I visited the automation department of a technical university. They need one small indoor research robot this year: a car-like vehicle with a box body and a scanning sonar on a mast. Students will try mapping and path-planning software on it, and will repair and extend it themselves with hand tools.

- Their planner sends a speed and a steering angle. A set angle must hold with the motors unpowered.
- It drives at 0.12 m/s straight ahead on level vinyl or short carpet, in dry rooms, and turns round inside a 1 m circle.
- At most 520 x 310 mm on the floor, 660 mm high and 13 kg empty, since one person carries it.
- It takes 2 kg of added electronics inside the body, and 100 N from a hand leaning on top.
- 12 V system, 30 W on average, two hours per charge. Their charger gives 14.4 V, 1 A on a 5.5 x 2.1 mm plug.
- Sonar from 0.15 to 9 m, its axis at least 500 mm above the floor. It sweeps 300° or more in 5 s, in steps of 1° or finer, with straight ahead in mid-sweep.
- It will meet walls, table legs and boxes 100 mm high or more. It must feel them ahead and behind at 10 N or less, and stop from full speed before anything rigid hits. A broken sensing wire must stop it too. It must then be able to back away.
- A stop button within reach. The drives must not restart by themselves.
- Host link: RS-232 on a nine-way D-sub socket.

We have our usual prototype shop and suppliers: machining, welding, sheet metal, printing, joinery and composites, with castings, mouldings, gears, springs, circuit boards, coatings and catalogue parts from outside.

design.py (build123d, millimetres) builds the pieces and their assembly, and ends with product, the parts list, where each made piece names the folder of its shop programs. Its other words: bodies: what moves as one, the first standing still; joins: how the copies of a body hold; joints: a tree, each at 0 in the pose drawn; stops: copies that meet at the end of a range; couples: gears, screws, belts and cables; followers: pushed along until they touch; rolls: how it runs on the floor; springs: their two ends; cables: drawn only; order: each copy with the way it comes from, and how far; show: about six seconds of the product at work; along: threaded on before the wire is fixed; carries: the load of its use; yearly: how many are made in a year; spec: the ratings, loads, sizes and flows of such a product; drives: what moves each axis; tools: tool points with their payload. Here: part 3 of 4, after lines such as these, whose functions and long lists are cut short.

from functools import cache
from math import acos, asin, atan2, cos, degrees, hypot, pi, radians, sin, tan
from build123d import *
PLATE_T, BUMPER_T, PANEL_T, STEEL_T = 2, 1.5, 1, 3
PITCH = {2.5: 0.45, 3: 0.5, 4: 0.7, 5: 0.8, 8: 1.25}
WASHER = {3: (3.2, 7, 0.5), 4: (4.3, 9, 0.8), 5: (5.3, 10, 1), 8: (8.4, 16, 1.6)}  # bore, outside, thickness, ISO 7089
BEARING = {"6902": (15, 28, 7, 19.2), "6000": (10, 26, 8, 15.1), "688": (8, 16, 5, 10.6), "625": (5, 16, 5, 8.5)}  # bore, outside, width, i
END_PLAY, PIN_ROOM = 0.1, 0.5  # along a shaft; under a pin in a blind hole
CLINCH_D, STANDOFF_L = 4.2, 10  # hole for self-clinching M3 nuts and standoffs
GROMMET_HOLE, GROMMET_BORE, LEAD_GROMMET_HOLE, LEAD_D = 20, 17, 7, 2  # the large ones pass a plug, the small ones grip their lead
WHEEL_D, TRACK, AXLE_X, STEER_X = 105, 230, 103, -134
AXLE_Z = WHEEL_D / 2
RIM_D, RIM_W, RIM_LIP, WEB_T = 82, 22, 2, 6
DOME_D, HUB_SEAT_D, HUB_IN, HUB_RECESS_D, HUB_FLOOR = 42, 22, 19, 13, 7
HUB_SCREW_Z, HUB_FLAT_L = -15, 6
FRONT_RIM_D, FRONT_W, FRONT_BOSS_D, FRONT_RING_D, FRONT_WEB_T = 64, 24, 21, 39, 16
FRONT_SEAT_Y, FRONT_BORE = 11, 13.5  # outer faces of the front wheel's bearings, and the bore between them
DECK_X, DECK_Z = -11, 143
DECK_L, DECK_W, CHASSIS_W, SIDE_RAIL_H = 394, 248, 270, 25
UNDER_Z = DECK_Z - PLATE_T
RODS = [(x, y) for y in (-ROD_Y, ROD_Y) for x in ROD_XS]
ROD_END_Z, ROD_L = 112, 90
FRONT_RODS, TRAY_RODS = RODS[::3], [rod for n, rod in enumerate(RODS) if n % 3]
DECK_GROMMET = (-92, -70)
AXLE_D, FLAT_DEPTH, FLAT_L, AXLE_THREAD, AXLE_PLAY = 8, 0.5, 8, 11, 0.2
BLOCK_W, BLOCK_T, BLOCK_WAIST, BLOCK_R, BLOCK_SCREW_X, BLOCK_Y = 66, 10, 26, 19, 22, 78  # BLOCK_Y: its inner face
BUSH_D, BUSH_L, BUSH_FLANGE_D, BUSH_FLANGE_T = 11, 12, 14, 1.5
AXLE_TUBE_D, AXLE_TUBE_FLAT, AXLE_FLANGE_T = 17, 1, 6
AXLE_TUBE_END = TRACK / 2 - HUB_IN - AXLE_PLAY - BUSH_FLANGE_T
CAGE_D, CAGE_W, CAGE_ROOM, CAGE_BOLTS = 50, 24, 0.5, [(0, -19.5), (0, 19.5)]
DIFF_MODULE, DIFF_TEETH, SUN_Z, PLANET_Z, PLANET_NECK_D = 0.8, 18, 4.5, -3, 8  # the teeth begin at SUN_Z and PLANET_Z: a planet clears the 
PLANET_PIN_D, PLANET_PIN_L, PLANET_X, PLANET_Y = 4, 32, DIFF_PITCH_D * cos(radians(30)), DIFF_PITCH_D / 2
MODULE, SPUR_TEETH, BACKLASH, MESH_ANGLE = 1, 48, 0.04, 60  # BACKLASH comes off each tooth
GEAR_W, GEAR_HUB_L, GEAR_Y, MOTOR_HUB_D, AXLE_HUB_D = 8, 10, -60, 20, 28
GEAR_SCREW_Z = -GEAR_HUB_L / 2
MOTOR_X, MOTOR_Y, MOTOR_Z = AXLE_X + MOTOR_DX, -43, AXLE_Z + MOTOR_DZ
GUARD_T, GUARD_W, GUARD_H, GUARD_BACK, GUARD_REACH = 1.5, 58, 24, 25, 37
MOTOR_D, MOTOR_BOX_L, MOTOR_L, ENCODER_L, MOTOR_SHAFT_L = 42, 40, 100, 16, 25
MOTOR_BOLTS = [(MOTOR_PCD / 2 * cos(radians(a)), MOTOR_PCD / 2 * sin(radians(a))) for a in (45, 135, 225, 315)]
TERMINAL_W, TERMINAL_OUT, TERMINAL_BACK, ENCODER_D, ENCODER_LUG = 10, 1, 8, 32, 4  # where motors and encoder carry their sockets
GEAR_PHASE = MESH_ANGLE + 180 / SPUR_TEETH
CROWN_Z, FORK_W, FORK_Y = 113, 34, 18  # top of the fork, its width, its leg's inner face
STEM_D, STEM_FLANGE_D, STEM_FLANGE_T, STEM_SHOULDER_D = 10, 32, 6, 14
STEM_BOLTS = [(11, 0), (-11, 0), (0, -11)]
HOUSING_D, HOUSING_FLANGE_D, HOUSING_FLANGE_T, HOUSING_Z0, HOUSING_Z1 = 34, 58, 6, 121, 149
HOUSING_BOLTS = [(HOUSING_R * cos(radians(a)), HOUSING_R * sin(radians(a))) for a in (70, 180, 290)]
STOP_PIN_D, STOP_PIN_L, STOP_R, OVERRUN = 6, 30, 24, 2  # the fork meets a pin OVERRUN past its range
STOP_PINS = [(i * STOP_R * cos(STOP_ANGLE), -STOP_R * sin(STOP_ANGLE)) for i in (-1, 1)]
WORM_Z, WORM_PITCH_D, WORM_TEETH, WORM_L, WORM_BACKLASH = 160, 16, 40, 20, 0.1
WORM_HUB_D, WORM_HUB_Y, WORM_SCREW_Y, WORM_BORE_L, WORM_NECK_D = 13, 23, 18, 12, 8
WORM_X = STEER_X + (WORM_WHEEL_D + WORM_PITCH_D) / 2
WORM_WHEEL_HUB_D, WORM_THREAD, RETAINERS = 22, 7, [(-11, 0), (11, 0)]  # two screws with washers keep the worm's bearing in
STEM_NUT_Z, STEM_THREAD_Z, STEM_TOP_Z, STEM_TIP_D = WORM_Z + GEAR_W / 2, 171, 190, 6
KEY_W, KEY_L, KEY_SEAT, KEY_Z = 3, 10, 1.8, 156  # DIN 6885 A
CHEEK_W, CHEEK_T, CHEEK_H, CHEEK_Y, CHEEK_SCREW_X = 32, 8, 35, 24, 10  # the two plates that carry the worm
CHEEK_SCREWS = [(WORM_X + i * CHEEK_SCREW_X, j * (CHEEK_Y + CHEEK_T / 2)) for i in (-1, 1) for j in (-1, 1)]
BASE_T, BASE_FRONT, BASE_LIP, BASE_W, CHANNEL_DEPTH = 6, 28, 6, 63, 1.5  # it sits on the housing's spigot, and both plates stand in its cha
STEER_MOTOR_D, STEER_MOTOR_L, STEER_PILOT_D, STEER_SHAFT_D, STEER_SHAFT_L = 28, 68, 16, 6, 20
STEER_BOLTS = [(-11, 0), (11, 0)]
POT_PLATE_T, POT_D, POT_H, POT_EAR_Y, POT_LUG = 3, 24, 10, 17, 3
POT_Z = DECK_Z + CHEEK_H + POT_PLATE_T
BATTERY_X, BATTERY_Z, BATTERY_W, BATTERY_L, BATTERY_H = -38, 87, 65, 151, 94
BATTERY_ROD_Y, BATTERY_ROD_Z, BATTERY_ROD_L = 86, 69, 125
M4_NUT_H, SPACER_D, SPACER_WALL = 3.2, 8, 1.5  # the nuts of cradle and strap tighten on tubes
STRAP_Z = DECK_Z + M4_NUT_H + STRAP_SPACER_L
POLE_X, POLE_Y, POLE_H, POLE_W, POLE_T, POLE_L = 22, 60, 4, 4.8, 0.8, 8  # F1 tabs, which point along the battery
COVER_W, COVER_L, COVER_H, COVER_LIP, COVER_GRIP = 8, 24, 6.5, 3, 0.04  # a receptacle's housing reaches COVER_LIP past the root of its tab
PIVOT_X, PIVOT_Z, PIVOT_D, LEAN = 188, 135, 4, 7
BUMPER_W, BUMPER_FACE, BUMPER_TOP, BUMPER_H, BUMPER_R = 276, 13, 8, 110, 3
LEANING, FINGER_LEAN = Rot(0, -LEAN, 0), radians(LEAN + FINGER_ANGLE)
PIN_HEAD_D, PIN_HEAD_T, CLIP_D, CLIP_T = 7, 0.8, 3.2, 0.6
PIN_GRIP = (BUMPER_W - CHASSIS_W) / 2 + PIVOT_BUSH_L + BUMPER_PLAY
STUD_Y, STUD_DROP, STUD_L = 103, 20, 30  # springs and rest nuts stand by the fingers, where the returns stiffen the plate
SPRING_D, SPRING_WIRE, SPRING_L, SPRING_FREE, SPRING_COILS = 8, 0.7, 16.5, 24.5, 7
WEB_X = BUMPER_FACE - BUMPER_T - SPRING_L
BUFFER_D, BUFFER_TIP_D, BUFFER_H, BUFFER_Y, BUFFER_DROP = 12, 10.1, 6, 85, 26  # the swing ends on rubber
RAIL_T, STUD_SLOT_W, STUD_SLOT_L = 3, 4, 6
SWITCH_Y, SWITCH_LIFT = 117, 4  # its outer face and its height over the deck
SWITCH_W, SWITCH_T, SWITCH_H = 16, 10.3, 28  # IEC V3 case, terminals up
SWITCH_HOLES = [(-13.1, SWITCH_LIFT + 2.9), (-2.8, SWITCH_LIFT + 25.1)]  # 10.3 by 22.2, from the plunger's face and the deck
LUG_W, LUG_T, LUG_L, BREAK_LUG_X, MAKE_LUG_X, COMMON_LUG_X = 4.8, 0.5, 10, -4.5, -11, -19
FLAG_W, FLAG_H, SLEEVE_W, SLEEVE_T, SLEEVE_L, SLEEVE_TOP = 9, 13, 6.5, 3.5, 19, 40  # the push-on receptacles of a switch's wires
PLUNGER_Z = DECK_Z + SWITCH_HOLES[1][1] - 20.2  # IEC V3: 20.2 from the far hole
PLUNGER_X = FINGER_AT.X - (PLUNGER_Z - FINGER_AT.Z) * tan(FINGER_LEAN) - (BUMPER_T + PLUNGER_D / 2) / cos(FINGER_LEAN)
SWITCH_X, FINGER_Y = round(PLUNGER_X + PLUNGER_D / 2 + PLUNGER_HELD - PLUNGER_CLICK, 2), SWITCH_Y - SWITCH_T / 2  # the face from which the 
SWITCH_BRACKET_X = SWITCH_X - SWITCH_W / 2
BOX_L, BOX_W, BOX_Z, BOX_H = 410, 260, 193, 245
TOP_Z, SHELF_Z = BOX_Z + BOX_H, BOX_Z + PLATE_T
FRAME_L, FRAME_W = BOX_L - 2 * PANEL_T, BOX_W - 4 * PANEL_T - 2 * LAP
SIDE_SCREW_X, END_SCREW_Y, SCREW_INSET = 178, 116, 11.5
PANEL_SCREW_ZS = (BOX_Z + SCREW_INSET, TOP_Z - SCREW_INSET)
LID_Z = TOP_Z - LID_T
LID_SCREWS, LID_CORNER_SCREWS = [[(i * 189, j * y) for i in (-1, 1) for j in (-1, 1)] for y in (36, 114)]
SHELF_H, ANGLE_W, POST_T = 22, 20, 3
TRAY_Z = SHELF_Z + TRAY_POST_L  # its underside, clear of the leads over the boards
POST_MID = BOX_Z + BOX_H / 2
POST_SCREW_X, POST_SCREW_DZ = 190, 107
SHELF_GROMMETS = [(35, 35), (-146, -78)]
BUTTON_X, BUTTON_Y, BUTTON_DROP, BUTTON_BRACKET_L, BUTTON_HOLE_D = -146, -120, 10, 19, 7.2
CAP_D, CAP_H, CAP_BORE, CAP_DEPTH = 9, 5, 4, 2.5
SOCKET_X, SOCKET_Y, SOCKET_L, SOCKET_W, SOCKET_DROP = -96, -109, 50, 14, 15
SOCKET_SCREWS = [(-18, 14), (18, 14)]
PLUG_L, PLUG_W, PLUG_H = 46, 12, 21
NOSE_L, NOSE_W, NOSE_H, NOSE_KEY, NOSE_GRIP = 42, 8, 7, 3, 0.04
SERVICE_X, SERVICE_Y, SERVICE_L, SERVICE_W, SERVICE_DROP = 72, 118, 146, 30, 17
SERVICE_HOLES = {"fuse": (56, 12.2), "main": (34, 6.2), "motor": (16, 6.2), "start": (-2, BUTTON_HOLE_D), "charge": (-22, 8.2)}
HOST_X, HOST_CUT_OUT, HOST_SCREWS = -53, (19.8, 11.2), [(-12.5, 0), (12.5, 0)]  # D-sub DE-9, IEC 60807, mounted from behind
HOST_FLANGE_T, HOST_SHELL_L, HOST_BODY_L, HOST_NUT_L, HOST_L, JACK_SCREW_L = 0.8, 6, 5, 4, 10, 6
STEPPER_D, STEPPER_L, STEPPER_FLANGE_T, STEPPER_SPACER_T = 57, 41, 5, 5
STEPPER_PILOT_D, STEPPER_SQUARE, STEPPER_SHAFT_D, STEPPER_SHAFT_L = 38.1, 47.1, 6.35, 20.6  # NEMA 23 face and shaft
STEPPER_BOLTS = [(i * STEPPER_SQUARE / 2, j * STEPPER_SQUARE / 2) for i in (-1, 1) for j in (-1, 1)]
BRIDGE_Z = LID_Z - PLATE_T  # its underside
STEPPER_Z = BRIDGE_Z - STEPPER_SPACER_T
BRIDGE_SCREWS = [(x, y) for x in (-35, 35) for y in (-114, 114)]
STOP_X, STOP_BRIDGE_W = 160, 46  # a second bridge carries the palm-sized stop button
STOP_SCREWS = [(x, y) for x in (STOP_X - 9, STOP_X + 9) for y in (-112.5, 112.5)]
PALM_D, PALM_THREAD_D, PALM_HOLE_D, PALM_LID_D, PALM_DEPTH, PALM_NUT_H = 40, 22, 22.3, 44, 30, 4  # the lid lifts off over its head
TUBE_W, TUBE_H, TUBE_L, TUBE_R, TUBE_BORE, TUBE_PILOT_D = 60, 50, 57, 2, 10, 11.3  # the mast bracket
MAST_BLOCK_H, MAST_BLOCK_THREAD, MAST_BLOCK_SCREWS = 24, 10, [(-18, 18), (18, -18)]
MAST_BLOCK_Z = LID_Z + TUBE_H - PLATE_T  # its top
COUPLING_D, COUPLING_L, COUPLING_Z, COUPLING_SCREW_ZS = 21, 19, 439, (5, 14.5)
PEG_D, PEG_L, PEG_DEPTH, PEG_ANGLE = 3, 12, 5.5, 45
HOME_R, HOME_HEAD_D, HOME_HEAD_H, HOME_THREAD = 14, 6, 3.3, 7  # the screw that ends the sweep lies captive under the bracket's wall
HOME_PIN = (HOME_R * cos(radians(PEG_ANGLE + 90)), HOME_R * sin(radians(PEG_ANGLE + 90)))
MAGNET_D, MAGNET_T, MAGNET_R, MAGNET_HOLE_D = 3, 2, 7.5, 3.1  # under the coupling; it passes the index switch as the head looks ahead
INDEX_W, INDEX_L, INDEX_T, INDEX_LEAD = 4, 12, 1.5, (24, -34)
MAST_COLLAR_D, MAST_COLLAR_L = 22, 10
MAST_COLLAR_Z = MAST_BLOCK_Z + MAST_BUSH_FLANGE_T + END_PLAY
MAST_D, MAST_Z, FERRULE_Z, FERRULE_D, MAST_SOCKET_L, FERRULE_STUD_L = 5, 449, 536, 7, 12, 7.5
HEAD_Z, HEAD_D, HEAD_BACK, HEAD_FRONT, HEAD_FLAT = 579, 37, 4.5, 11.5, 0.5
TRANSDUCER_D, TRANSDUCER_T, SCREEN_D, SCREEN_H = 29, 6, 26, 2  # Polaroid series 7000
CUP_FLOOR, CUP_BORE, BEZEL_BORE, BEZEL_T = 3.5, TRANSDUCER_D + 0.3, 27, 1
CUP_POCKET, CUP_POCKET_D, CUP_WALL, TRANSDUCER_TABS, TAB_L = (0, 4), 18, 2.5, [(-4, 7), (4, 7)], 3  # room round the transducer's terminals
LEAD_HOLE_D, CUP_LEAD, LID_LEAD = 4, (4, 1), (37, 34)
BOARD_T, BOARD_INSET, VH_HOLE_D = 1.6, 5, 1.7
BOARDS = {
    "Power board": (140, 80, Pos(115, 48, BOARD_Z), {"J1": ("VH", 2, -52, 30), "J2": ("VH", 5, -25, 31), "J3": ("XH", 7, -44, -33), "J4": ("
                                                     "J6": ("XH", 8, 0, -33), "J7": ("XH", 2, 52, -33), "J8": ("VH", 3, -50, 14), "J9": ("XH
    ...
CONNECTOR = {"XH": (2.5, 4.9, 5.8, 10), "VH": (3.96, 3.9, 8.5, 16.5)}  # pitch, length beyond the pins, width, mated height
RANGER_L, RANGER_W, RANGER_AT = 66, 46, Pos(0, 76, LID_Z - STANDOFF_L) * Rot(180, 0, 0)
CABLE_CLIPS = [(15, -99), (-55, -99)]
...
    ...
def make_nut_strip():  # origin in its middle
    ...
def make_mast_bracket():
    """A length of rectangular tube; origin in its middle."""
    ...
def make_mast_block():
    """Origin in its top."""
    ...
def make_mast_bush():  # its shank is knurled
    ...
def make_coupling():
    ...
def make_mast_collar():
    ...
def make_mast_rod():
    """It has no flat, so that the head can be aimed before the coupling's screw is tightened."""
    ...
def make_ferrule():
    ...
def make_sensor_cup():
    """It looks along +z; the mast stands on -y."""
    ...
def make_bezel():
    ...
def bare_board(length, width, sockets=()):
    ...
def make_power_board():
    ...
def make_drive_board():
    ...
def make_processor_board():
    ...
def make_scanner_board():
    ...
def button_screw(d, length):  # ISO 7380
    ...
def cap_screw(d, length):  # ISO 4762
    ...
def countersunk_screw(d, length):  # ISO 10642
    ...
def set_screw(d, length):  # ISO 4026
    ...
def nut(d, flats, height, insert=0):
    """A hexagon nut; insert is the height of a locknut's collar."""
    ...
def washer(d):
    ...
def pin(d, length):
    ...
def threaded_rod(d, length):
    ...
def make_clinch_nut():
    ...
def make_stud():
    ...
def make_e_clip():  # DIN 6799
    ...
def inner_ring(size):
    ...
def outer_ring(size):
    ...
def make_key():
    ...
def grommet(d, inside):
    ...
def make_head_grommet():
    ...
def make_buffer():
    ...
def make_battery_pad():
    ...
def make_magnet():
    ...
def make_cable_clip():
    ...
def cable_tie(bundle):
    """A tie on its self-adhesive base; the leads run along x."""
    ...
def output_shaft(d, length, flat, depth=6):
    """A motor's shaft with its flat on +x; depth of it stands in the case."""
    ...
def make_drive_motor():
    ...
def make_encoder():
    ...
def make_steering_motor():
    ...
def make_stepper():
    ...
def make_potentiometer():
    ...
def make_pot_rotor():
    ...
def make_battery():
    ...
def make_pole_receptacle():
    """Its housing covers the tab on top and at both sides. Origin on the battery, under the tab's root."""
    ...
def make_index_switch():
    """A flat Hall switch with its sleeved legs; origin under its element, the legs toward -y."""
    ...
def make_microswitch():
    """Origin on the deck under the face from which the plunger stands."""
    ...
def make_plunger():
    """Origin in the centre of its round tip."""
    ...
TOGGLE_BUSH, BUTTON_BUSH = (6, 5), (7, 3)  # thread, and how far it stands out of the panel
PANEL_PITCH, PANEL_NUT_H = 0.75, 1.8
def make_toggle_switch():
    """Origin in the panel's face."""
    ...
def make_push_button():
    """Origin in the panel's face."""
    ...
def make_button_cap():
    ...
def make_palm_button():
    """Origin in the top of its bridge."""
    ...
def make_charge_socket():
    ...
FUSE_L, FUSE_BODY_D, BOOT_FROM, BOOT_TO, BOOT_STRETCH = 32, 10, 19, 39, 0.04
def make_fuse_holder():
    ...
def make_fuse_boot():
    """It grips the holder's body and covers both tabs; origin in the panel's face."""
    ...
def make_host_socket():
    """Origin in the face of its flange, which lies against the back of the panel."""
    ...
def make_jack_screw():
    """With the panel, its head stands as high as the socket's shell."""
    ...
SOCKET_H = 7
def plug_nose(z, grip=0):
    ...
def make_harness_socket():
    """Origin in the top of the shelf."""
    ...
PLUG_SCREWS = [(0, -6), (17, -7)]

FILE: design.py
def make_harness_plug():
    """Origin in its mating face; the heads of the hood's two screws show on -y."""
    with BuildPart() as plug:
        Box(PLUG_L, PLUG_W, PLUG_H, align=HANGING)
        fillet(plug.edges().filter_by(Axis.Z), 1)
        extrude(plug_nose(0, NOSE_GRIP), NOSE_H)
        for (x, z), head in zip(PLUG_SCREWS, (3.2, 2.2)):
            with Locations(facing((x, -PLUG_W / 2, z), (0, -1, 0))):
                Hole(head + 0.5, 2)
                Cylinder(head, 2, align=HANGING)
                Box(2 * head, 0.8, 2, mode=Mode.SUBTRACT)
    return plug.part


@cache
def connector(series, ways):
    """A keyed header with its plug in."""
    pitch, ends, width, height = CONNECTOR[series]
    length = pitch * (ways - 1) + ends
    with BuildPart() as part:
        Box(length, width, 0.7 * height, align=ON_FLOOR)
        Box(length - 1.2, width - 1.6, height, align=ON_FLOOR)
        with Locations((0, 0.4 - width / 2)):  # the key
            Box(length / 3, 0.8, 0.9 * height, align=ON_FLOOR)
    return part.part


RANGER_PLUG, RANGER_PINS, RANGER_PLUG_H = (-12, 16), (22, 0), 10


def make_ranging_module():
    with BuildPart() as module:
        add(bare_board(RANGER_L, RANGER_W))
        with Locations((0, 0, BOARD_T)):
            with Locations((-12, 3), (-12, -10)):
                Box(22, 7, 4, align=ON_FLOOR)
            with Locations((10, -10)):
                Box(12, 12, 13, align=ON_FLOOR)
            with Locations((10, 8)):
                Cylinder(4, 11, align=ON_FLOOR)
            with Locations(RANGER_PLUG):
                Box(12.4, 5.8, RANGER_PLUG_H, align=ON_FLOOR)
            with Locations(RANGER_PINS):
                Box(5.8, 7.4, RANGER_PLUG_H, align=ON_FLOOR)
    return module.part


def make_transducer():
    """Origin in the back of its rim, which alone bears in the cup."""
    top = TRANSDUCER_T + SCREEN_H
    with BuildPart() as transducer:
        revolve(half_section((0, 0), (TRANSDUCER_D / 2, 0), (TRANSDUCER_D / 2, TRANSDUCER_T), (SCREEN_D / 2, TRANSDUCER_T), (SCREEN_D / 2, top, C(1)), (0, top)))
        with BuildSketch(Plane.XY.offset(top)):  # the screen
            for row in range(1, 5):
                with PolarLocations(2.6 * row, 6 * row):
                    Circle(0.8)
            Circle(0.8)
        extrude(amount=-0.6, mode=Mode.SUBTRACT)
        with Locations(*TRANSDUCER_TABS):
            Box(2, 0.5, TAB_L, align=HANGING)
    return transducer.part


# Places

NEAR, FAR, FRONT, REAR = (0, -1, 0), (0, 1, 0), (-1, 0, 0), (1, 0, 0)
AXLE = facing((AXLE_X, 0, AXLE_Z), NEAR)
AXLE_ENDS = [facing((AXLE_X, 0, AXLE_Z), (0, j, 0)) for j in SIDES]
SHAFTS = [end * Rot(0, 0, n * 180 / DIFF_TEETH) for n, end in enumerate(AXLE_ENDS)]
PLANETS = [end * Pos(i * PLANET_X, i * PLANET_Y) * Rot(0, 0, (1 - n) * 180 / DIFF_TEETH) for n, end in enumerate(AXLE_ENDS) for i in SIDES]
REAR_WHEELS = [end * Pos(0, 0, TRACK / 2) for end in AXLE_ENDS]
HUBS = [shaft * Pos(0, 0, TRACK / 2) for shaft in SHAFTS]
AXLE_BEARINGS = [end * Pos(0, 0, BLOCK_Y) for end in AXLE_ENDS]
AXLE_BUSHES = [end * seat for end in AXLE_ENDS for seat in (facing((0, 0, CAGE_W / 2 + BUSH_FLANGE_T), DOWN), Pos(0, 0, AXLE_TUBE_END))]
CAGE_FACE = CAGE_W / 2 + AXLE_FLANGE_T
MOTOR = facing((MOTOR_X, MOTOR_Y, MOTOR_Z), NEAR)
GEARS = [AXLE * Pos(0, 0, -GEAR_Y), MOTOR * Pos(0, 0, MOTOR_Y - GEAR_Y) * Rot(0, 0, GEAR_PHASE)]
FRONT_WHEEL = facing((STEER_X, 0, AXLE_Z), NEAR)
FRONT_BEARINGS = [FRONT_WHEEL * Pos(0, 0, z) for z in (WHEEL_SPACER_L / 2, -FRONT_SEAT_Y)]
STEM_BEARINGS = [Pos(STEER_X, 0, z) for z in (HOUSING_Z0, HOUSING_Z1 - BEARING["6000"][2])]

WORM = facing((WORM_X, 0, WORM_Z), NEAR)
WORM_RETAINERS = [*[WORM * facing((x, y, CHEEK_Y), DOWN) for x, y in RETAINERS], WORM * Pos(0, 0, WORM_END + END_PLAY)]  # two on the outer ring, one on the inner
STEER_MOTOR = WORM * Pos(0, 0, -CHEEK_Y - CHEEK_T)
ENDS = [Pos(DECK_X, 0, 0) * Rot(0, 0, turn) for turn in (180, 0)]
PIVOTS = [end * Pos(PIVOT_X, 0, PIVOT_Z) for end in ENDS]
BUMPERS = [pivot * LEANING for pivot in PIVOTS]
PINS = [pivot * facing((0, j * BUMPER_W / 2, 0), (0, j, 0)) for pivot in PIVOTS for j in SIDES]
STUDS = [bumper * facing((BUMPER_FACE, j * STUD_Y, -STUD_DROP), FRONT) for bumper in BUMPERS for j in SIDES]
BUFFERS = [bumper * facing((WEB_X, j * BUFFER_Y, -BUFFER_DROP), FRONT) for bumper in BUMPERS for j in SIDES]
SWITCHES = [Pos(DECK_X + i * SWITCH_X, j * FINGER_Y, DECK_Z) * Rot(0, 0, 90 - 90 * i) for i, j in CORNERS]
SERVICE = Pos(SERVICE_X, SERVICE_Y, BOX_Z) * Rot(0, 0, 180)
SERVICE_PARTS = {name: SERVICE * facing((x, 0, -SERVICE_DROP), NEAR) for name, (x, _) in SERVICE_HOLES.items()}
SERVICE_PARTS["host"] = SERVICE * facing((HOST_X, 0, -SERVICE_DROP), NEAR)
POLES = [Pos(BATTERY_X + i * POLE_X, POLE_Y, BATTERY_Z + BATTERY_H) for i in (1, -1)]  # plus, minus
BUTTON = facing((BUTTON_X, BUTTON_Y, BOX_Z - BUTTON_DROP), NEAR)
POST_SCREWS = [facing((i * POST_SCREW_X, j * FRAME_W / 2, POST_MID + k * POST_SCREW_DZ), (0, j, 0)) for k in SIDES for i, j in CORNERS]
PLUG_Z = BOX_Z - SOCKET_DROP
HEAD = facing((0, 0, HEAD_Z), NEAR)
TUBE_FLOOR = LID_Z + PLATE_T
UNIT_PLUGS = {  # series, ways and place of the keyed connector that each of these units carries
    "Drive motor": ("VH", 2, MOTOR * facing((-MOTOR_D / 2 - TERMINAL_OUT, 0, TERMINAL_BACK - MOTOR_L), FRONT)),
    "Encoder": ("XH", 4, MOTOR * facing((-ENCODER_D / 2 - ENCODER_LUG, 0, -MOTOR_L - ENCODER_L / 2), FRONT)),
    "Steering motor": ("XH", 2, STEER_MOTOR * facing((STEER_MOTOR_D / 2 + TERMINAL_OUT, 0, TERMINAL_BACK - STEER_MOTOR_L), REAR)),
    "Potentiometer": ("XH", 3, facing((STEER_X - POT_D / 2 - POT_LUG, 0, POT_Z + POT_H / 2), FRONT)),
}
RISER_Y = POST_T + TIE_BASE_T + BUNDLE_D["Medium tie"] / 2 - POST_Y
TIES = {  # the copy that each tie is stuck to, and its place
    "Small tie": [("Shelf-1", facing((*MINUS_TIE, SHELF_Z), UP, FAR)), ("Shelf-1", facing((*REAR_TIE, SHELF_Z), UP, FAR)), ("Shelf-1", facing((*PLUS_TIE, BOX_Z), DOWN, FAR)),
                  ("Stepper-1", facing((0, 0, STEPPER_Z - STEPPER_L), DOWN, FAR)),
                  *[("Corner post-4", facing((RISER_X, POST_Y - POST_T, z), NEAR, UP)) for z in RISER_ZS]],
    "Medium tie": [*[("Shelf-1", facing((x, y, SHELF_Z), UP, way)) for (x, y), way in zip(NEAR_LANE, (REAR, REAR, FAR))], ("Shelf-1", facing((*SERVICE_TIE, BOX_Z), DOWN)),
                   *[("Corner post-3", facing((RISER_X, POST_T - POST_Y, z), FAR, UP)) for z in RISER_ZS], *[("Long rail-1", facing((x, RISER_Y, LONG_RAIL_Z - PLATE_T), DOWN)) for x in RISER_XS]],
    "Large tie": [("Shelf-1", Pos(x, FAR_LANE_Y, SHELF_Z)) for x in FAR_LANE_XS],
}
CONNECTORS = {}
for board, (_, _, place, sockets) in BOARDS.items():
    for ref, (series, ways, x, y) in sockets.items():
        CONNECTORS.setdefault((series, ways), []).append((board, ref, place * Pos(x, y, BOARD_T)))


def radial(reach, z, angle=0):
    """The place of a set screw or peg that points outward, reach from the axis."""
    return Rot(0, 0, angle) * facing((reach, 0, z), REAR)


def at_height(points, z, axis=UP):
    return [facing((x, y, z), axis) for x, y in points]


def copies(piece, places):
    return [place * piece for place in places]


def connectors(series, ways):
    return copies(connector(series, ways), [place for _, _, place in CONNECTORS[series, ways]])


def ties(name):
    return copies(cable_tie(BUNDLE_D[name]), [place for _, place in TIES[name]])


def unit_plug(unit):
    series, ways, place = UNIT_PLUGS[unit]
    return place * connector(series, ways)


if __name__ == "__main__":
    m4_nut, clinch_nut = nut(4, 7, M4_NUT_H), make_clinch_nut()
    assembly = Compound(children=[
        Pos(0, 0, DECK_Z) * make_deck(),  # Deck-1
        *copies(make_side_rail(), [Pos(DECK_X, j * CHASSIS_W / 2, UNDER_Z) * Rot(0, 0, 90 - 90 * j) for j in SIDES]),  # Side rail
        Pos(*DECK_GROMMET, UNDER_Z) * grommet(GROMMET_HOLE, GROMMET_BORE),  # Grommet-1
        *copies(make_cable_clip(), at_height(CABLE_CLIPS, UNDER_Z)),  # Cable clip
        *copies(make_bearing_block(), [Pos(AXLE_X, j * BLOCK_Y, AXLE_Z) * Rot(0, 0, 90 - 90 * j) * Rot(90, 0, 0) for j in SIDES]),  # Bearing block
        *copies(button_screw(5, 12), at_height(BLOCK_SCREWS, DECK_Z)),  # Block screw
        *copies(outer_ring("6902"), AXLE_BEARINGS),  # Axle bearing outer
        *copies(inner_ring("6902"), AXLE_BEARINGS),  # Axle bearing inner
        *copies(make_axle_tube(), AXLE_ENDS),  # Axle tube
        *copies(make_axle_bush(), AXLE_BUSHES),  # Axle bush
        AXLE * make_differential_cage(),  # Differential cage-1
        *copies(cap_screw(4, 14), [end * Pos(x, y, CAGE_FACE) for end in AXLE_ENDS for x, y in CAGE_BOLTS]),  # Cage screw
        *copies(pin(PLANET_PIN_D, PLANET_PIN_L), [planet * Pos(0, 0, -PLANET_PIN_L / 2) for planet in PLANETS]),  # Planet pin
        *copies(make_planet(), PLANETS),  # Planet
        *copies(make_half_shaft(), SHAFTS),  # Half shaft
        GEARS[0] * make_axle_gear(),  # Axle gear-1
        GEARS[1] * make_motor_gear(),  # Motor gear-1
        *copies(set_screw(4, 6), [gear * radial(flat + 6, GEAR_SCREW_Z) for gear, flat in zip(GEARS, (AXLE_TUBE_D / 2 - AXLE_TUBE_FLAT, AXLE_D / 2 - FLAT_DEPTH))]),  # Gear set screw
        *copies(make_wheel_disc(), REAR_WHEELS),  # Wheel disc
        *copies(make_tyre(RIM_D, RIM_W), REAR_WHEELS),  # Rear tyre
        *copies(make_drive_hub(), HUBS),  # Drive hub
        *copies(set_screw(4, 6), [hub * radial(AXLE_D / 2 - FLAT_DEPTH + 6, HUB_SCREW_Z) for hub in HUBS]),  # Hub set screw
        *copies(washer(5), [wheel * Pos(0, 0, HUB_FLOOR) for wheel in REAR_WHEELS] + [FRONT_WHEEL * Pos(0, 0, FRONT_SEAT_Y)]),  # Wheel washer
        *copies(button_screw(5, 10), [wheel * Pos(0, 0, HUB_FLOOR + 1) for wheel in REAR_WHEELS] + [FRONT_WHEEL * Pos(0, 0, FRONT_SEAT_Y + 1)]),  # Wheel screw
        Pos(MOTOR_X, MOTOR_Y, MOTOR_Z) * make_motor_bracket(),  # Motor bracket-1
        MOTOR * Pos(0, 0, STEEL_T) * Rot(0, 0, MESH_ANGLE) * make_gear_guard(),  # Gear guard-1
        *copies(washer(4), at_height(MOTOR_FOOT_SCREWS, DECK_Z)),  # Slot washer
        *copies(button_screw(4, 8), at_height(MOTOR_FOOT_SCREWS, DECK_Z + WASHER[4][2])),  # Slot screw
        MOTOR * make_drive_motor(),  # Drive motor-1
        MOTOR * Rot(0, 0, GEAR_PHASE) * output_shaft(AXLE_D, MOTOR_SHAFT_L, 20),  # Drive motor shaft-1
        MOTOR * Pos(0, 0, -MOTOR_L) * make_encoder(),  # Encoder-1
        unit_plug("Drive motor"),  # Drive motor plug-1
        unit_plug("Encoder"),  # Encoder plug-1
        *copies(button_screw(4, 10), [MOTOR * Pos(x, y, STEEL_T + GUARD_T) for x, y in MOTOR_BOLTS]),  # Drive motor screw

        Pos(STEER_X, 0, UNDER_Z) * make_steering_housing(),  # Steering housing-1
        Pos(STEER_X, 0, DECK_Z + BASE_T) * make_worm_base(),  # Worm base-1
        *copies(button_screw(4, 16), [Pos(STEER_X + x, y, DECK_Z + BASE_T) for x, y in HOUSING_BOLTS]),  # Housing screw
        *copies(pin(STOP_PIN_D, STOP_PIN_L), [Pos(STEER_X + x, y, UNDER_Z - STOP_PIN_L) for x, y in STOP_PINS]),  # Stop pin
        *copies(outer_ring("6000"), STEM_BEARINGS),  # Stem bearing outer
        *copies(inner_ring("6000"), STEM_BEARINGS),  # Stem bearing inner
        Pos(STEER_X, 0, HOUSING_Z0 + BEARING["6000"][2]) * make_stem_spacer(),  # Stem spacer-1
        Pos(STEER_X, 0, CROWN_Z) * make_stem(),  # Stem-1
        Pos(STEER_X, 0, CROWN_Z) * make_fork(),  # Fork-1
        *copies(button_screw(4, 8), [facing((STEER_X + x, y, CROWN_Z - STEEL_T), DOWN) for x, y in STEM_BOLTS]),  # Fork screw
        FRONT_WHEEL * make_stub_axle(),  # Stub axle-1
        facing((STEER_X, FORK_Y + STEEL_T, AXLE_Z), FAR) * washer(8),  # Stub washer-1
        facing((STEER_X, FORK_Y + STEEL_T + WASHER[8][2], AXLE_Z), FAR) * nut(8, 13, 6.8, 2.4),  # Stub nut-1
        FRONT_WHEEL * make_front_hub(),  # Front hub-1
        FRONT_WHEEL * make_tyre(FRONT_RIM_D, FRONT_W),  # Front tyre-1
        *copies(outer_ring("688"), FRONT_BEARINGS),  # Wheel bearing outer
        *copies(inner_ring("688"), FRONT_BEARINGS),  # Wheel bearing inner
        FRONT_WHEEL * Pos(0, 0, -WHEEL_SPACER_L / 2) * make_wheel_spacer(),  # Wheel spacer-1
        facing((STEER_X + STEM_D / 2 - KEY_SEAT, 0, KEY_Z), REAR, UP) * make_key(),  # Key-1
        Pos(STEER_X, 0, WORM_Z) * make_worm_wheel(),  # Worm wheel-1
        Pos(STEER_X, 0, STEM_NUT_Z) * nut(STEM_D, 16, 5),  # Stem nut-1
        WORM * make_worm(),  # Worm-1
        WORM * radial(STEER_SHAFT_D / 2 - FLAT_DEPTH + 4, -WORM_SCREW_Y) * set_screw(3, 4),  # Worm set screw-1
        WORM * Pos(0, 0, -CHEEK_Y) * make_steering_motor_plate(),  # Steering motor plate-1
        WORM * Pos(0, 0, CHEEK_Y) * Rot(0, 180, 0) * make_worm_bearing_block(),  # Worm bearing block-1
        WORM * Pos(0, 0, CHEEK_Y) * outer_ring("625"),  # Worm bearing outer-1
        WORM * Pos(0, 0, CHEEK_Y) * inner_ring("625"),  # Worm bearing inner-1
        *copies(washer(3), WORM_RETAINERS),  # Retainer washer
        *copies(button_screw(3, 6), [place * Pos(0, 0, WASHER[3][2]) for place in WORM_RETAINERS]),  # Retainer screw
        STEER_MOTOR * make_steering_motor(),  # Steering motor-1
        STEER_MOTOR * output_shaft(STEER_SHAFT_D, STEER_SHAFT_L, 12),  # Steering motor shaft-1
        unit_plug("Steering motor"),  # Steering motor plug-1
        *copies(button_screw(3, 12), [STEER_MOTOR * Pos(x, y, CHEEK_T) for x, y in STEER_BOLTS]),  # Steering motor screw
        *copies(button_screw(3, 12), at_height(CHEEK_SCREWS, UNDER_Z, DOWN)),  # Base screw
        *copies(button_screw(3, 8), at_height(CHEEK_SCREWS, POT_Z)),  # Cheek screw
        Pos(STEER_X, 0, POT_Z - POT_PLATE_T) * make_pot_plate(),  # Pot plate-1
        Pos(STEER_X, 0, POT_Z) * make_potentiometer(),  # Potentiometer-1
        Pos(STEER_X, 0, POT_Z) * make_pot_rotor(),  # Potentiometer rotor-1
        unit_plug("Potentiometer"),  # Potentiometer plug-1
        *copies(button_screw(3, 5), [Pos(STEER_X, j * POT_EAR_Y, POT_Z + 2) for j in SIDES]),  # Pot screw

        *copies(make_bumper_rail(), PIVOTS),  # Bumper rail
        *copies(button_screw(3, 6), at_height(RAIL_SCREWS, DECK_Z)),  # Rail screw
        BUMPERS[0] * make_front_bumper(),  # Front bumper-1
        BUMPERS[1] * make_rear_bumper(),  # Rear bumper-1
        *copies(make_pivot_pin(), PINS),  # Pivot pin
        *copies(make_pivot_bush(), [place * Pos(0, 0, (CHASSIS_W - BUMPER_W) / 2) for place in PINS]),  # Pivot bush
        *copies(make_buffer(), BUFFERS),  # Buffer
        *copies(make_e_clip(), [place * Pos(0, 0, -PIN_GRIP - CLIP_T) for place in PINS]),  # Pivot clip
        *copies(make_stud(), STUDS),  # Stud
        *copies(make_spring_guide(), [stud * Pos(0, 0, BUMPER_T) for stud in STUDS]),  # Spring guide
        *copies(make_bumper_spring(), [stud * Pos(0, 0, BUMPER_T) for stud in STUDS]),  # Bumper spring
        *copies(washer(3), [stud * Pos(0, 0, BUMPER_T + SPRING_L + RAIL_T) for stud in STUDS]),  # Rest washer
        *copies(nut(3, 5.5, 2.4, 1.6), [stud * Pos(0, 0, BUMPER_T + SPRING_L + RAIL_T + WASHER[3][2]) for stud in STUDS]),  # Rest nut
        *copies(make_switch_bracket(), [Pos(DECK_X + i * SWITCH_BRACKET_X, j * SWITCH_Y, DECK_Z) * Rot(0, 0, 90 - 90 * j) for i, j in CORNERS]),  # Switch bracket
        *copies(washer(3), at_height(SWITCH_FOOT_SCREWS, UNDER_Z - PLATE_T, DOWN)),  # Switch foot washer
        *copies(button_screw(3, 8), at_height(SWITCH_FOOT_SCREWS, UNDER_Z - PLATE_T - WASHER[3][2], DOWN)),  # Switch foot screw
        *copies(make_microswitch(), SWITCHES),  # Microswitch
        *copies(make_plunger(), [facing((DECK_X + i * PLUNGER_X, j * FINGER_Y, PLUNGER_Z), (i, 0, 0)) for i, j in CORNERS]),  # Microswitch plunger
        *copies(button_screw(3, 14), [facing((DECK_X + i * (SWITCH_X + x), j * (SWITCH_Y - SWITCH_T), DECK_Z + z), (0, -j, 0)) for i, j in CORNERS for x, z in SWITCH_HOLES]),  # Switch screw

        Pos(BATTERY_X, 0, BATTERY_Z) * make_battery(),  # Battery-1
        *copies(make_pole_receptacle(), POLES),  # Pole receptacle
        Pos(BATTERY_X, 0, BATTERY_Z - PLATE_T) * make_battery_cradle(),  # Battery cradle-1
        Pos(BATTERY_X, 0, STRAP_Z) * make_battery_strap(),  # Battery strap-1
        Pos(BATTERY_X, 0, STRAP_Z) * make_battery_pad(),  # Battery pad-1
        *copies(make_cradle_spacer(), at_height(BATTERY_RODS, BATTERY_Z)),  # Cradle spacer
        *copies(make_strap_spacer(), at_height(BATTERY_RODS, DECK_Z + M4_NUT_H)),  # Strap spacer
        *copies(threaded_rod(4, BATTERY_ROD_L), at_height(BATTERY_RODS, BATTERY_ROD_Z + BATTERY_ROD_L)),  # Battery rod
        *copies(m4_nut, at_height(BATTERY_RODS, DECK_Z) + at_height(BATTERY_RODS, STRAP_Z + STEEL_T)),  # Battery nut
        *copies(nut(4, 7, M4_NUT_H, 1.8), at_height(BATTERY_RODS, BATTERY_Z - PLATE_T, DOWN)),  # Cradle nut

        *copies(threaded_rod(4, ROD_L), at_height(RODS, ROD_END_Z + ROD_L)),  # Support rod
        *copies(m4_nut, at_height(RODS, DECK_Z) + at_height(RODS, UNDER_Z - PLATE_T, DOWN) + at_height(RODS, BOX_Z, DOWN) + at_height(FRONT_RODS, SHELF_Z)),  # Support nut
        *copies(make_glide(), at_height(FRONT_RODS, UNDER_Z - PLATE_T)),  # Glide
        *copies(make_tray_post(), at_height(TRAY_RODS, SHELF_Z)),  # Tray post
        Pos(0, 0, TRAY_Z) * make_tray(),  # Tray-1
        *copies(button_screw(4, 8), at_height(TRAY_RODS, TRAY_Z + PLATE_T)),  # Tray screw
        Pos(0, 0, BOX_Z) * make_shelf(),  # Shelf-1
        *copies(grommet(GROMMET_HOLE, GROMMET_BORE), at_height(SHELF_GROMMETS, BOX_Z)),  # Grommet
        *copies(ring(3, CLINCH_D, STANDOFF_L), SHELF_STANDOFFS + BRIDGE_STANDOFFS),  # Standoff
        *copies(button_screw(3, 6), [foot * Pos(0, 0, STANDOFF_L + BOARD_T) for foot in SHELF_STANDOFFS + BRIDGE_STANDOFFS]),  # Board screw
        BOARDS["Power board"][2] * make_power_board(),  # Power board-1
        BOARDS["Drive board"][2] * make_drive_board(),  # Drive board-1
        BOARDS["Processor board"][2] * make_processor_board(),  # Processor board-1
        BOARDS["Scanner board"][2] * make_scanner_board(),  # Scanner board-1
        RANGER_AT * make_ranging_module(),  # Ranging module-1
        *connectors("VH", 2),  # Connector VH2
        *connectors("VH", 3),  # Connector VH3
        *connectors("VH", 5),  # Connector VH5
        *connectors("XH", 2),  # Connector XH2
        *connectors("XH", 3),  # Connector XH3
        *connectors("XH", 4),  # Connector XH4
        *connectors("XH", 5),  # Connector XH5
        *connectors("XH", 6),  # Connector XH6
        *connectors("XH", 7),  # Connector XH7
        *connectors("XH", 8),  # Connector XH8
        *ties("Small tie"),  # Small tie
        *ties("Medium tie"),  # Medium tie
        *ties("Large tie"),  # Large tie
        Pos(BUTTON_X, BUTTON_Y, BOX_Z) * make_button_bracket(),  # Button bracket-1
        BUTTON * make_push_button(),  # Stop button-1
        BUTTON * nut(BUTTON_BUSH[0], 10, PANEL_NUT_H),  # Stop button nut-1
        BUTTON * Pos(0, 0, 8 - CAP_DEPTH) * make_button_cap(),  # Button cap-1
        SERVICE * make_service_bracket(),  # Service bracket-1
        *copies(button_screw(3, 8), at_height(BRACKET_SCREWS, SHELF_Z)),  # Bracket screw
        *copies(clinch_nut, at_height(BRACKET_SCREWS, BOX_Z - PLATE_T, DOWN)),  # Bracket nut
        SERVICE_PARTS["fuse"] * make_fuse_holder(),  # Fuse holder-1
        SERVICE_PARTS["fuse"] * facing((0, 0, -PLATE_T), DOWN) * nut(12, 18, 6),  # Fuse holder nut-1
        SERVICE_PARTS["fuse"] * make_fuse_boot(),  # Fuse boot-1
        SERVICE_PARTS["main"] * make_toggle_switch(),  # Main switch-1
        SERVICE_PARTS["motor"] * make_toggle_switch(),  # Motor switch-1
        *copies(nut(TOGGLE_BUSH[0], 8, PANEL_NUT_H), [SERVICE_PARTS["main"], SERVICE_PARTS["motor"]]),  # Switch nut
        SERVICE_PARTS["start"] * make_push_button(),  # Start button-1
        SERVICE_PARTS["start"] * nut(BUTTON_BUSH[0], 10, PANEL_NUT_H),  # Start button nut-1
        SERVICE_PARTS["charge"] * make_charge_socket(),  # Charge socket-1
        SERVICE_PARTS["charge"] * facing((0, 0, -PLATE_T), DOWN) * nut(8, 13, 4),  # Charge socket nut-1
        SERVICE_PARTS["host"] * Pos(0, 0, -PLATE_T) * make_host_socket(),  # Host socket-1
        *copies(make_jack_screw(), [SERVICE_PARTS["host"] * Pos(x, y) for x, y in HOST_SCREWS]),  # Jack screw
        Pos(SOCKET_X, SOCKET_Y, SHELF_Z) * make_harness_socket(),  # Harness socket-1
        Pos(SOCKET_X, SOCKET_Y, PLUG_Z) * make_harness_plug(),  # Harness plug-1
        *copies(button_screw(3, 8), [Pos(SOCKET_X + x, SOCKET_Y + y, SHELF_Z + 2) for x, y in SOCKET_SCREWS]),  # Socket screw
        *copies(clinch_nut, [facing((SOCKET_X + x, SOCKET_Y + y, BOX_Z), DOWN) for x, y in SOCKET_SCREWS]),  # Socket nut

        *copies(make_corner_post(), [facing((i * POST_X, j * POST_Y, POST_MID), (0, 0, i * j), (i, 0, 0)) for i, j in CORNERS]),  # Corner post
        *copies(countersunk_screw(3, 8), POST_SCREWS),  # Post screw
        *copies(make_long_rail(), [Pos(0, j * FRAME_W / 2, LONG_RAIL_Z) * Rot(0, 0, 90 - 90 * j) for j in SIDES]),  # Long rail
        *copies(make_end_rail(), [Pos(i * FRAME_L / 2, 0, LID_Z) * Rot(0, 0, 90 - 90 * i) for i in SIDES]),  # End rail
        *copies(make_side_panel(), [Pos(0, j * (FRAME_W / 2 + PANEL_T), BOX_Z) * Rot(0, 0, 90 - 90 * j) for j in SIDES]),  # Side panel
        *copies(make_end_panel(), [Pos(i * BOX_L / 2, 0, BOX_Z) * Rot(0, 0, 90 - 90 * i) for i in SIDES]),  # End panel
        *copies(button_screw(3, 6), [facing((i * SIDE_SCREW_X, j * (FRAME_W / 2 + PANEL_T), z), (0, j, 0)) for j in SIDES for i in SIDES for z in PANEL_SCREW_ZS]),  # Side panel screw
        *copies(clinch_nut, [facing((i * SIDE_SCREW_X, j * POST_Y, z), (0, -j, 0)) for z in PANEL_SCREW_ZS for j in SIDES for i in SIDES]),  # Panel nut

        *copies(button_screw(3, 6), [facing((i * BOX_L / 2, j * END_SCREW_Y, z), (i, 0, 0)) for i, j in CORNERS for z in PANEL_SCREW_ZS]),  # End panel screw
        Pos(0, 0, LID_Z) * make_lid(),  # Lid-1
        *copies(button_screw(3, 8), at_height(LID_SCREWS, TOP_Z)),  # Lid screw
        *copies(button_screw(3, 10), at_height(LID_CORNER_SCREWS, TOP_Z)),  # Lid corner screw
        *copies(clinch_nut, at_height(LID_SCREWS, LID_Z - PLATE_T, DOWN) + at_height(LID_CORNER_SCREWS, LONG_RAIL_Z - PLATE_T, DOWN)),  # Lid nut

        Pos(0, 0, LID_Z) * make_scanner_bridge(),  # Scanner bridge-1
        Pos(0, 0, STEPPER_Z) * make_stepper(),  # Stepper-1
        Pos(0, 0, STEPPER_Z) * Rot(0, 0, -90) * output_shaft(STEPPER_SHAFT_D, STEPPER_SHAFT_L, 15),  # Stepper shaft-1
        Pos(0, 0, STEPPER_Z) * make_stepper_spacer(),  # Stepper spacer-1
        *copies(cap_screw(4, 18), at_height(STEPPER_BOLTS, STEPPER_Z - STEPPER_FLANGE_T, DOWN)),  # Stepper screw
        *copies(make_nut_strip(), [Pos(i * STEPPER_SQUARE / 2, 0, TUBE_FLOOR + STEEL_T / 2) for i in SIDES]),  # Nut strip
        Pos(STOP_X, 0, LID_Z) * make_stop_bridge(),  # Stop bridge-1
        Pos(STOP_X, 0, LID_Z) * make_palm_button(),  # Palm button-1
        facing((STOP_X, 0, BRIDGE_Z), DOWN) * nut(PALM_THREAD_D, 27, PALM_NUT_H),  # Palm button nut-1
        *copies(countersunk_screw(3, 8), at_height(BRIDGE_SCREWS + STOP_SCREWS, LID_Z)),  # Bridge screw
        *copies(clinch_nut, at_height(BRIDGE_SCREWS + STOP_SCREWS, LONG_RAIL_Z - PLATE_T, DOWN)),  # Bridge nut
        *copies(grommet(LEAD_GROMMET_HOLE, LEAD_D), at_height([LID_LEAD, INDEX_LEAD], BRIDGE_Z)),  # Lead grommet
        Pos(0, 0, LID_Z + TUBE_H / 2) * make_mast_bracket(),  # Mast bracket-1
        Pos(0, 0, MAST_BLOCK_Z) * make_mast_block(),  # Mast block-1
        *copies(button_screw(3, 10), at_height(MAST_BLOCK_SCREWS, LID_Z + TUBE_H)),  # Mast block screw
        Pos(0, 0, MAST_BLOCK_Z) * make_mast_bush(),  # Mast bush-1
        Pos(*HOME_PIN, MAST_BLOCK_Z - HOME_HEAD_H) * cap_screw(3, 30),  # Home screw-1
        Pos(0, 0, COUPLING_Z) * make_coupling(),  # Coupling-1
        Pos(MAGNET_R, 0, COUPLING_Z) * make_magnet(),  # Index magnet-1
        Pos(0, -MAGNET_R, TUBE_FLOOR) * make_index_switch(),  # Index switch-1
        radial(COUPLING_D / 2 - PEG_DEPTH, COUPLING_Z + COUPLING_SCREW_ZS[1], PEG_ANGLE) * pin(PEG_D, PEG_L),  # Peg-1
        *copies(set_screw(3, 6), [radial(r + 6, COUPLING_Z + z, -90) for r, z in zip((STEPPER_SHAFT_D / 2 - FLAT_DEPTH, MAST_D / 2), COUPLING_SCREW_ZS)]),  # Mast set screw
        radial(MAST_D / 2 + 6, MAST_COLLAR_Z + MAST_COLLAR_L / 2, 90) * set_screw(3, 6),  # Mast set screw-3
        Pos(0, 0, MAST_Z) * make_mast_rod(),  # Mast rod-1
        Pos(0, 0, MAST_COLLAR_Z) * make_mast_collar(),  # Mast collar-1
        Pos(0, 0, FERRULE_Z) * make_ferrule(),  # Ferrule-1
        HEAD * make_sensor_cup(),  # Sensor cup-1
        HEAD * facing((*CUP_LEAD, -HEAD_BACK), DOWN) * make_head_grommet(),  # Head grommet-1
        HEAD * Pos(0, 0, CUP_FLOOR) * make_transducer(),  # Transducer-1
        HEAD * Pos(0, 0, HEAD_FRONT) * make_bezel(),  # Bezel-1
    ])


def some(name, *numbers):
    return [f"{name}-{n}" for n in numbers]


def span(name, first, last):
    return some(name, *range(first, last + 1))


def thread(male, d, start, end, pitch=None):
    return {"male": male, "d": d, "pitch": pitch or PITCH[d], "from": list(start), "to": list(end)}


def lead(d, finish, *corners):
    """A cable on the frame, along straight runs with rounded corners."""
    points = [Vector(c) for c in corners]
    runs = [b - a for a, b in zip(points, points[1:])]
    halves = [0, *[tan(radians(a.get_angle(b)) / 2) for a, b in zip(runs, runs[1:])], 0]
    through = [(points[0], runs[0])]
    for k in range(1, len(runs)):
        radius = min(8 * d, *[0.98 * runs[n].length / (halves[n] + halves[n + 1] + 1e-6) for n in (k - 1, k)])
        through += [(points[k] - runs[k - 1].normalized() * radius * halves[k], runs[k - 1]), (points[k] + runs[k].normalized() * radius * halves[k], runs[k])]
    through.append((points[-1], runs[-1]))
    through = [now for now, after in zip(through, through[1:] + [None]) if now is through[0] or not after or (after[0] - now[0]).length > d and (now[0] - points[0]).length > d]
    return {"d": d, "finish": finish, "through": [["frame", [round(v, 2) for v in at], [round(v, 3) for v in way.normalized()]] for at, way in through]}


def plug(board, ref, dx=0):
    """The mouth of a board's connector."""
    series, _, x, y = BOARDS[board][3][ref]
    return tuple((BOARDS[board][2] * Pos(x + dx, y, BOARD_T + CONNECTOR[series][3])).position)


def tied(name, n, before, after, across=0, up=0):
    """Straight through a tie, from before it to after it along its x; the lead lies across and up from the middle of the loop."""
    return [tuple((TIES[name][n - 1][1] * Pos(x, across, TIE_BASE_T + BUNDLE_D[name] / 2 + up)).position) for x in (before, 0, after)]


def over(start, end, z):
    """From start straight up or down to z, across, and straight to end."""
    return start, (*start[:2], z), (*end[:2], z), end


def drop(x, y, z, end):
    """From a point across at its height, and straight to end."""
    return over((x, y), end, z)[1:]


def unit_mouth(unit):
    series, _, place = UNIT_PLUGS[unit]
    return tuple((place * Pos(0, 0, CONNECTOR[series][3])).position)


def flag_lug(corner):
    """From the flag receptacle on a microswitch's make lug toward the middle of the deck, and down onto it."""
    x, y, z = (SWITCHES[corner] * Pos(MAKE_LUG_X, 0, SWITCH_LIFT + SWITCH_H + FLAG_H - 3)).position
    i, j = CORNERS[corner]
    return (x, y - j * FLAG_W / 2, z), (x, y - j * 13, z), (x + 4 * i, y - j * 16, DECK_Z + 1)


def common_lug(corner, x, y):
    """From a microswitch's common lug up, over and down to the deck."""
    return over(tuple((SWITCHES[corner] * Pos(COMMON_LUG_X, 0, SLEEVE_TOP)).position), (x, y, DECK_Z + 1), BOX_Z - 3)


def into_hood(dx, z):
    return (SOCKET_X + dx, SOCKET_Y + 26, z), (SOCKET_X + dx, SOCKET_Y + PLUG_W / 2, z)


def socket_top(dx):
    return SOCKET_X + dx, SOCKET_Y, SHELF_Z + SOCKET_H


def behind(part, dx, depth, reach):
    """From a terminal on the service bracket straight inward."""
    return [tuple((SERVICE_PARTS[part] * Pos(dx, 0, -z)).position) for z in (depth, depth + reach)]


def up_to(end, dx, dy, high, low=BOX_Z - SERVICE_DROP):
    """Up through the grommet behind the battery, and over to a connector."""
    x, y = SHELF_GROMMETS[0]
    return (x + dx, y + dy, low), *over((x + dx, y + dy, BOX_Z + 1), end, high)


def far_lane(across, before, after):
    """Past the far end of the battery's well."""
    return *tied("Large tie", 1, before, 0, across)[:2], *tied("Large tie", 2, 0, after, across)[1:]


def near_lane(up, beyond):
    """Round the near end of the battery's well."""
    return *tied("Medium tie", 1, -12, 14, up=up), *tied("Medium tie", 2, -14, 55, up=up), *tied("Medium tie", 3, 0, beyond, up=up)[1:]


def riser(out, beyond):
    """Up the near rear post and along the near rail; out: toward the outside of the bend."""
    rail = tied("Medium tie", 7, RISER_X + out - RISER_XS[0], 0, up=-out)[:2]
    return *tied("Medium tie", 5, -20, 0, out)[:2], tied("Medium tie", 6, 0, 0, out)[1], *rail, *tied("Medium tie", 8, 0, -beyond, up=-out)[1:]


def under_deck(dy, dx, z):
    """Through the two clips and up through the deck into the harness plug."""
    (x1, y), (x2, _), (gx, gy) = *CABLE_CLIPS, DECK_GROMMET
    return *[(x, y + dy, UNDER_Z - 5) for x in (x1 + 30 - dy, x1, x2, x2 - 15 + dy / 2)], (gx + dx, gy, 110), (gx + dx, gy, DECK_Z + 5), (gx + dx, gy, z), (gx + dx, SOCKET_Y + PLUG_W / 2, z)


RED, BLACK, GREY, PALE = "#c8401c plastic", "black plastic", "grey plastic", "#d8d4c0 plastic"
PLUS, MINUS = [[tuple((pole * Pos(0, -y, POLE_H)).position) for y in (POLE_L, COVER_L + 14)] for pole in POLES]
RANGER_IN, RANGER_OUT = [tuple((RANGER_AT * Pos(*at, BOARD_T + RANGER_PLUG_H)).position) for at in (RANGER_PLUG, RANGER_PINS)]
STEPPER_LEADS = (-STEPPER_D / 2 - 2, 0, STEPPER_Z - STEPPER_L + 8)
UNDER_STEPPER = tied("Small tie", 4, -22, 25)
INDEX_OUT = (0, INDEX_W / 2 - INDEX_L - MAGNET_R, TUBE_FLOOR + LEAD_D / 2)

# Rails and their loads
#   Battery, 12 V, 3.2 A at most, 1.25 mm2 (AWG 16): plus -> fuse holder (5 A, slow) -> power board J1 -> J8 -> main switch -> J8. Minus -> J1.
#     Each pole has one lead, in an insulated receptacle, that leaves away from the strap. The plus lead is sleeved and tied up to the fuse's boot.
#   Charge socket (14.4 V, 1 A): power board J9 -> F3 (2 A) -> blocking diode D6 -> J1. Its pin is dead without a charger, and a reversed one draws nothing.
#   Motor rail, 12 V, 1 A working, 1.7 A at the drivers' limits: first pole of relay K1 on the power board -> J2 -> drive board J1.
#   Stepper's supply, 12 V, 0.8 A: second pole of K1 -> F2 (2 A) -> J7 -> scanner board J4.
#   Control rail, 12 V, 0.7 A: behind the resettable fuse F1 (1 A); it feeds the stop circuit and all the logic.
#   5 V, 0.5 A: converter on the power board -> J6 -> processor board J1. Drive and scanner boards make their own 5 V from 12 V.
#   Drive motor (1.6 ohm; 0.7 A working): fuse F1 (1.6 A), driver U3, which chops at 1.2 A by itself, relay K2, drive board J2 -> harness -> its own plug. Jammed, it takes 2.3 W.
#   Steering motor (6 ohm; 0.3 A working): fuse F2 (0.63 A), driver U4, which chops at 0.5 A, drive board J3 -> harness -> its own plug. Jammed, it takes 1.5 W. Its worm holds it.
#   Stepper (0.39 A a phase, two phases at most): transistors Q1 to Q4, scanner board J2.
#   Encoder: drive board J4 -> harness -> its own plug. Potentiometer: drive board J5, likewise. Index switch: scanner board J5.
#   Ranging module (12 V, trigger, echo): scanner board J3. Transducer: the pale lead.
#   Host (RS-232): processor board J4 -> pins 2, 3 and 5 of the DE-9 socket on the service bracket.
# Stop circuit
#   Motor switch (power board J4) and both stop buttons (J3) lie in series with the coils of K1 and K2. K1 cuts all three drives.
#   K1 holds itself in from the motor rail, so it stays out after a stop. The start button (J5) charges that rail through 22 ohm, and only then K1 closes.
#   Nothing loads the rail meanwhile: the stepper has its own pole, and that pole tells drive and scanner boards that K1 is in.
#   K2 out, as it also is with the main switch off: its break contact shorts the drive motor, which has no other brake.
#   Bumper switches (red wires -> harness -> drive board J8): K2's coil returns through the front pair going forward, and through the rear pair going back.
#   K2 holds itself in through its second pole, so it stays out after a touch. The controller can only pulse it in, through a capacitor,
#   and does so once the planner has sent zero speed.
cables = [
    lead(3.8, RED, *PLUS, *tied("Small tie", 3, -20, 11), *behind("fuse", 3, FUSE_L, 14)[::-1]),
    lead(2.8, RED, *behind("fuse", -3, FUSE_L, 22), *up_to(plug("Power board", "J1", -2), -5, 2.5, 250)),
    lead(2.8, BLACK, *MINUS, (MINUS_TIE[0], 22, 201), *tied("Small tie", 1, -25, 0)[:2], *far_lane(-3, MINUS_TIE[0] - FAR_LANE_XS[0], 22), *drop(50, 98, 244, plug("Power board", "J1", 2))),
    lead(5, BLACK, *behind("main", 0, 18, 24), *up_to(plug("Power board", "J8"), -0.5, 5.5, 242)),
    lead(3, GREY, *behind("motor", 0, 18, 30), *up_to(plug("Power board", "J4"), 4.5, 3.5, 229)),
    lead(3, GREY, *behind("start", 0, 19, 34), *up_to(plug("Power board", "J5"), 5.5, -1, 229)),
    lead(3, BLACK, *behind("charge", 0, 13, 22), *tied("Medium tie", 4, 14, -10, -1.5), *up_to(plug("Power board", "J9"), 2.5, -5, 229, 181)),
    lead(3, GREY, *behind("host", 0, PLATE_T + HOST_L, 30), *tied("Medium tie", 4, 36, -10, 1.5), (48, 20, 181), *up_to(plug("Processor board", "J4"), -3, -4.5, 250, 181)),
    lead(3, GREY, (BUTTON_X, BUTTON_Y + 19, BOX_Z - BUTTON_DROP), *[(*SHELF_GROMMETS[1], z) for z in (BOX_Z - BUTTON_DROP, SHELF_Z, SHELF_Z + 17)], *near_lane(-1.5, 40), *drop(30, 0, 234, plug("Power board", "J3"))),
    lead(3, GREY, (STOP_X, 0, LID_Z - PALM_DEPTH), (STOP_X, 0, 390), *tied("Small tie", 6, 20, 0)[:2], *tied("Small tie", 5, 0, -28)[1:], (*plug("Power board", "J3", 6)[:2], 242), plug("Power board", "J3", 6)),
    lead(1.6, RED, *into_hood(-19, 162)[::-1], (-150, -70, DECK_Z + 1), (-170, -40, DECK_Z + 1), (-170, 60, DECK_Z + 1), *common_lug(1, -179, 102)[::-1]),
    lead(1.6, RED, *flag_lug(1), (-201, 0, DECK_Z + 1), *flag_lug(0)[::-1]),
    lead(1.6, RED, *common_lug(0, -176, -119), (-145, -122, DECK_Z + 1), (-10, -121.5, DECK_Z + 1), (135, -122, DECK_Z + 1), *common_lug(2, 160, -123)[::-1]),
    lead(1.6, RED, *common_lug(0, -176, -106), (-135, -78, DECK_Z + 1), *into_hood(-15, 162)),
    lead(1.6, RED, *flag_lug(2), (179, 0, DECK_Z + 1), *flag_lug(3)[::-1]),
    lead(1.6, RED, *common_lug(3, 151, 102), (150, -75, DECK_Z + 1), (115, -104, DECK_Z + 1), (-45, -98, DECK_Z + 1), *into_hood(19, 162)),
    lead(5, BLACK, unit_mouth("Drive motor"), (66, *unit_mouth("Drive motor")[1:]), (50, 0, UNDER_Z - 8), *under_deck(2.5, 2, 166)),
    lead(3.5, GREY, unit_mouth("Encoder"), (54, *unit_mouth("Encoder")[1:]), (56, 0, UNDER_Z - 30), *under_deck(-2.5, -4, 171)),
    lead(3, BLACK, unit_mouth("Steering motor"), (-61, *unit_mouth("Steering motor")[1:]), (-79, 70, 172), (-80, -50, 172), *into_hood(13, 172)),
    lead(3, GREY, unit_mouth("Potentiometer"), (-173, *unit_mouth("Potentiometer")[1:]), (-170, -45, 178), (SOCKET_X - 10, -62, 171), into_hood(-10, 171)[1]),
    *[lead(d, finish, *over(socket_top(dx), plug("Drive board", ref), 240)) for d, finish, dx, ref in ((3, RED, -18, "J8"), (3, GREY, -9, "J5"), (3.5, GREY, 0, "J4"), (3, BLACK, 9, "J3"), (5, BLACK, 18, "J2"))],
    lead(6, BLACK, *drop(-108, 104, 248, plug("Drive board", "J1"))[::-1], *far_lane(1.5, -28, 30), *drop(64, 107, 250, plug("Power board", "J2"))),
    lead(5, GREY, *over(plug("Power board", "J6"), plug("Processor board", "J1"), 238)),
    lead(3, GREY, *drop(-148, -68, 230, plug("Drive board", "J6"))[::-1], *near_lane(1.5, 14), *drop(20, -34, 232, plug("Processor board", "J2"))),
    lead(3, GREY, plug("Processor board", "J3"), (*plug("Processor board", "J3")[:2], 230), *riser(-1.5, 18), *drop(44, -112, 396, plug("Scanner board", "J1"))),
    lead(3, BLACK, *drop(190, 2, 232, plug("Power board", "J7"))[::-1], *tied("Small tie", 2, 24, -46), *riser(1.5, 32), *drop(22, -114, 394, plug("Scanner board", "J4"))),
    lead(4, GREY, STEPPER_LEADS, (-60, 0, STEPPER_LEADS[2]), (-60, -30, 378), (*plug("Scanner board", "J2")[:2], 378), plug("Scanner board", "J2")),
    lead(3.5, GREY, *drop(*UNDER_STEPPER[0], plug("Scanner board", "J3"))[::-1], UNDER_STEPPER[1], *drop(*UNDER_STEPPER[2], RANGER_IN)),
    lead(LEAD_D, PALE, INDEX_OUT, (0, -27, INDEX_OUT[2]), (12, -31, 445), (*INDEX_LEAD, 444), *over((*INDEX_LEAD, LID_Z), plug("Scanner board", "J5"), 395)[1:]),
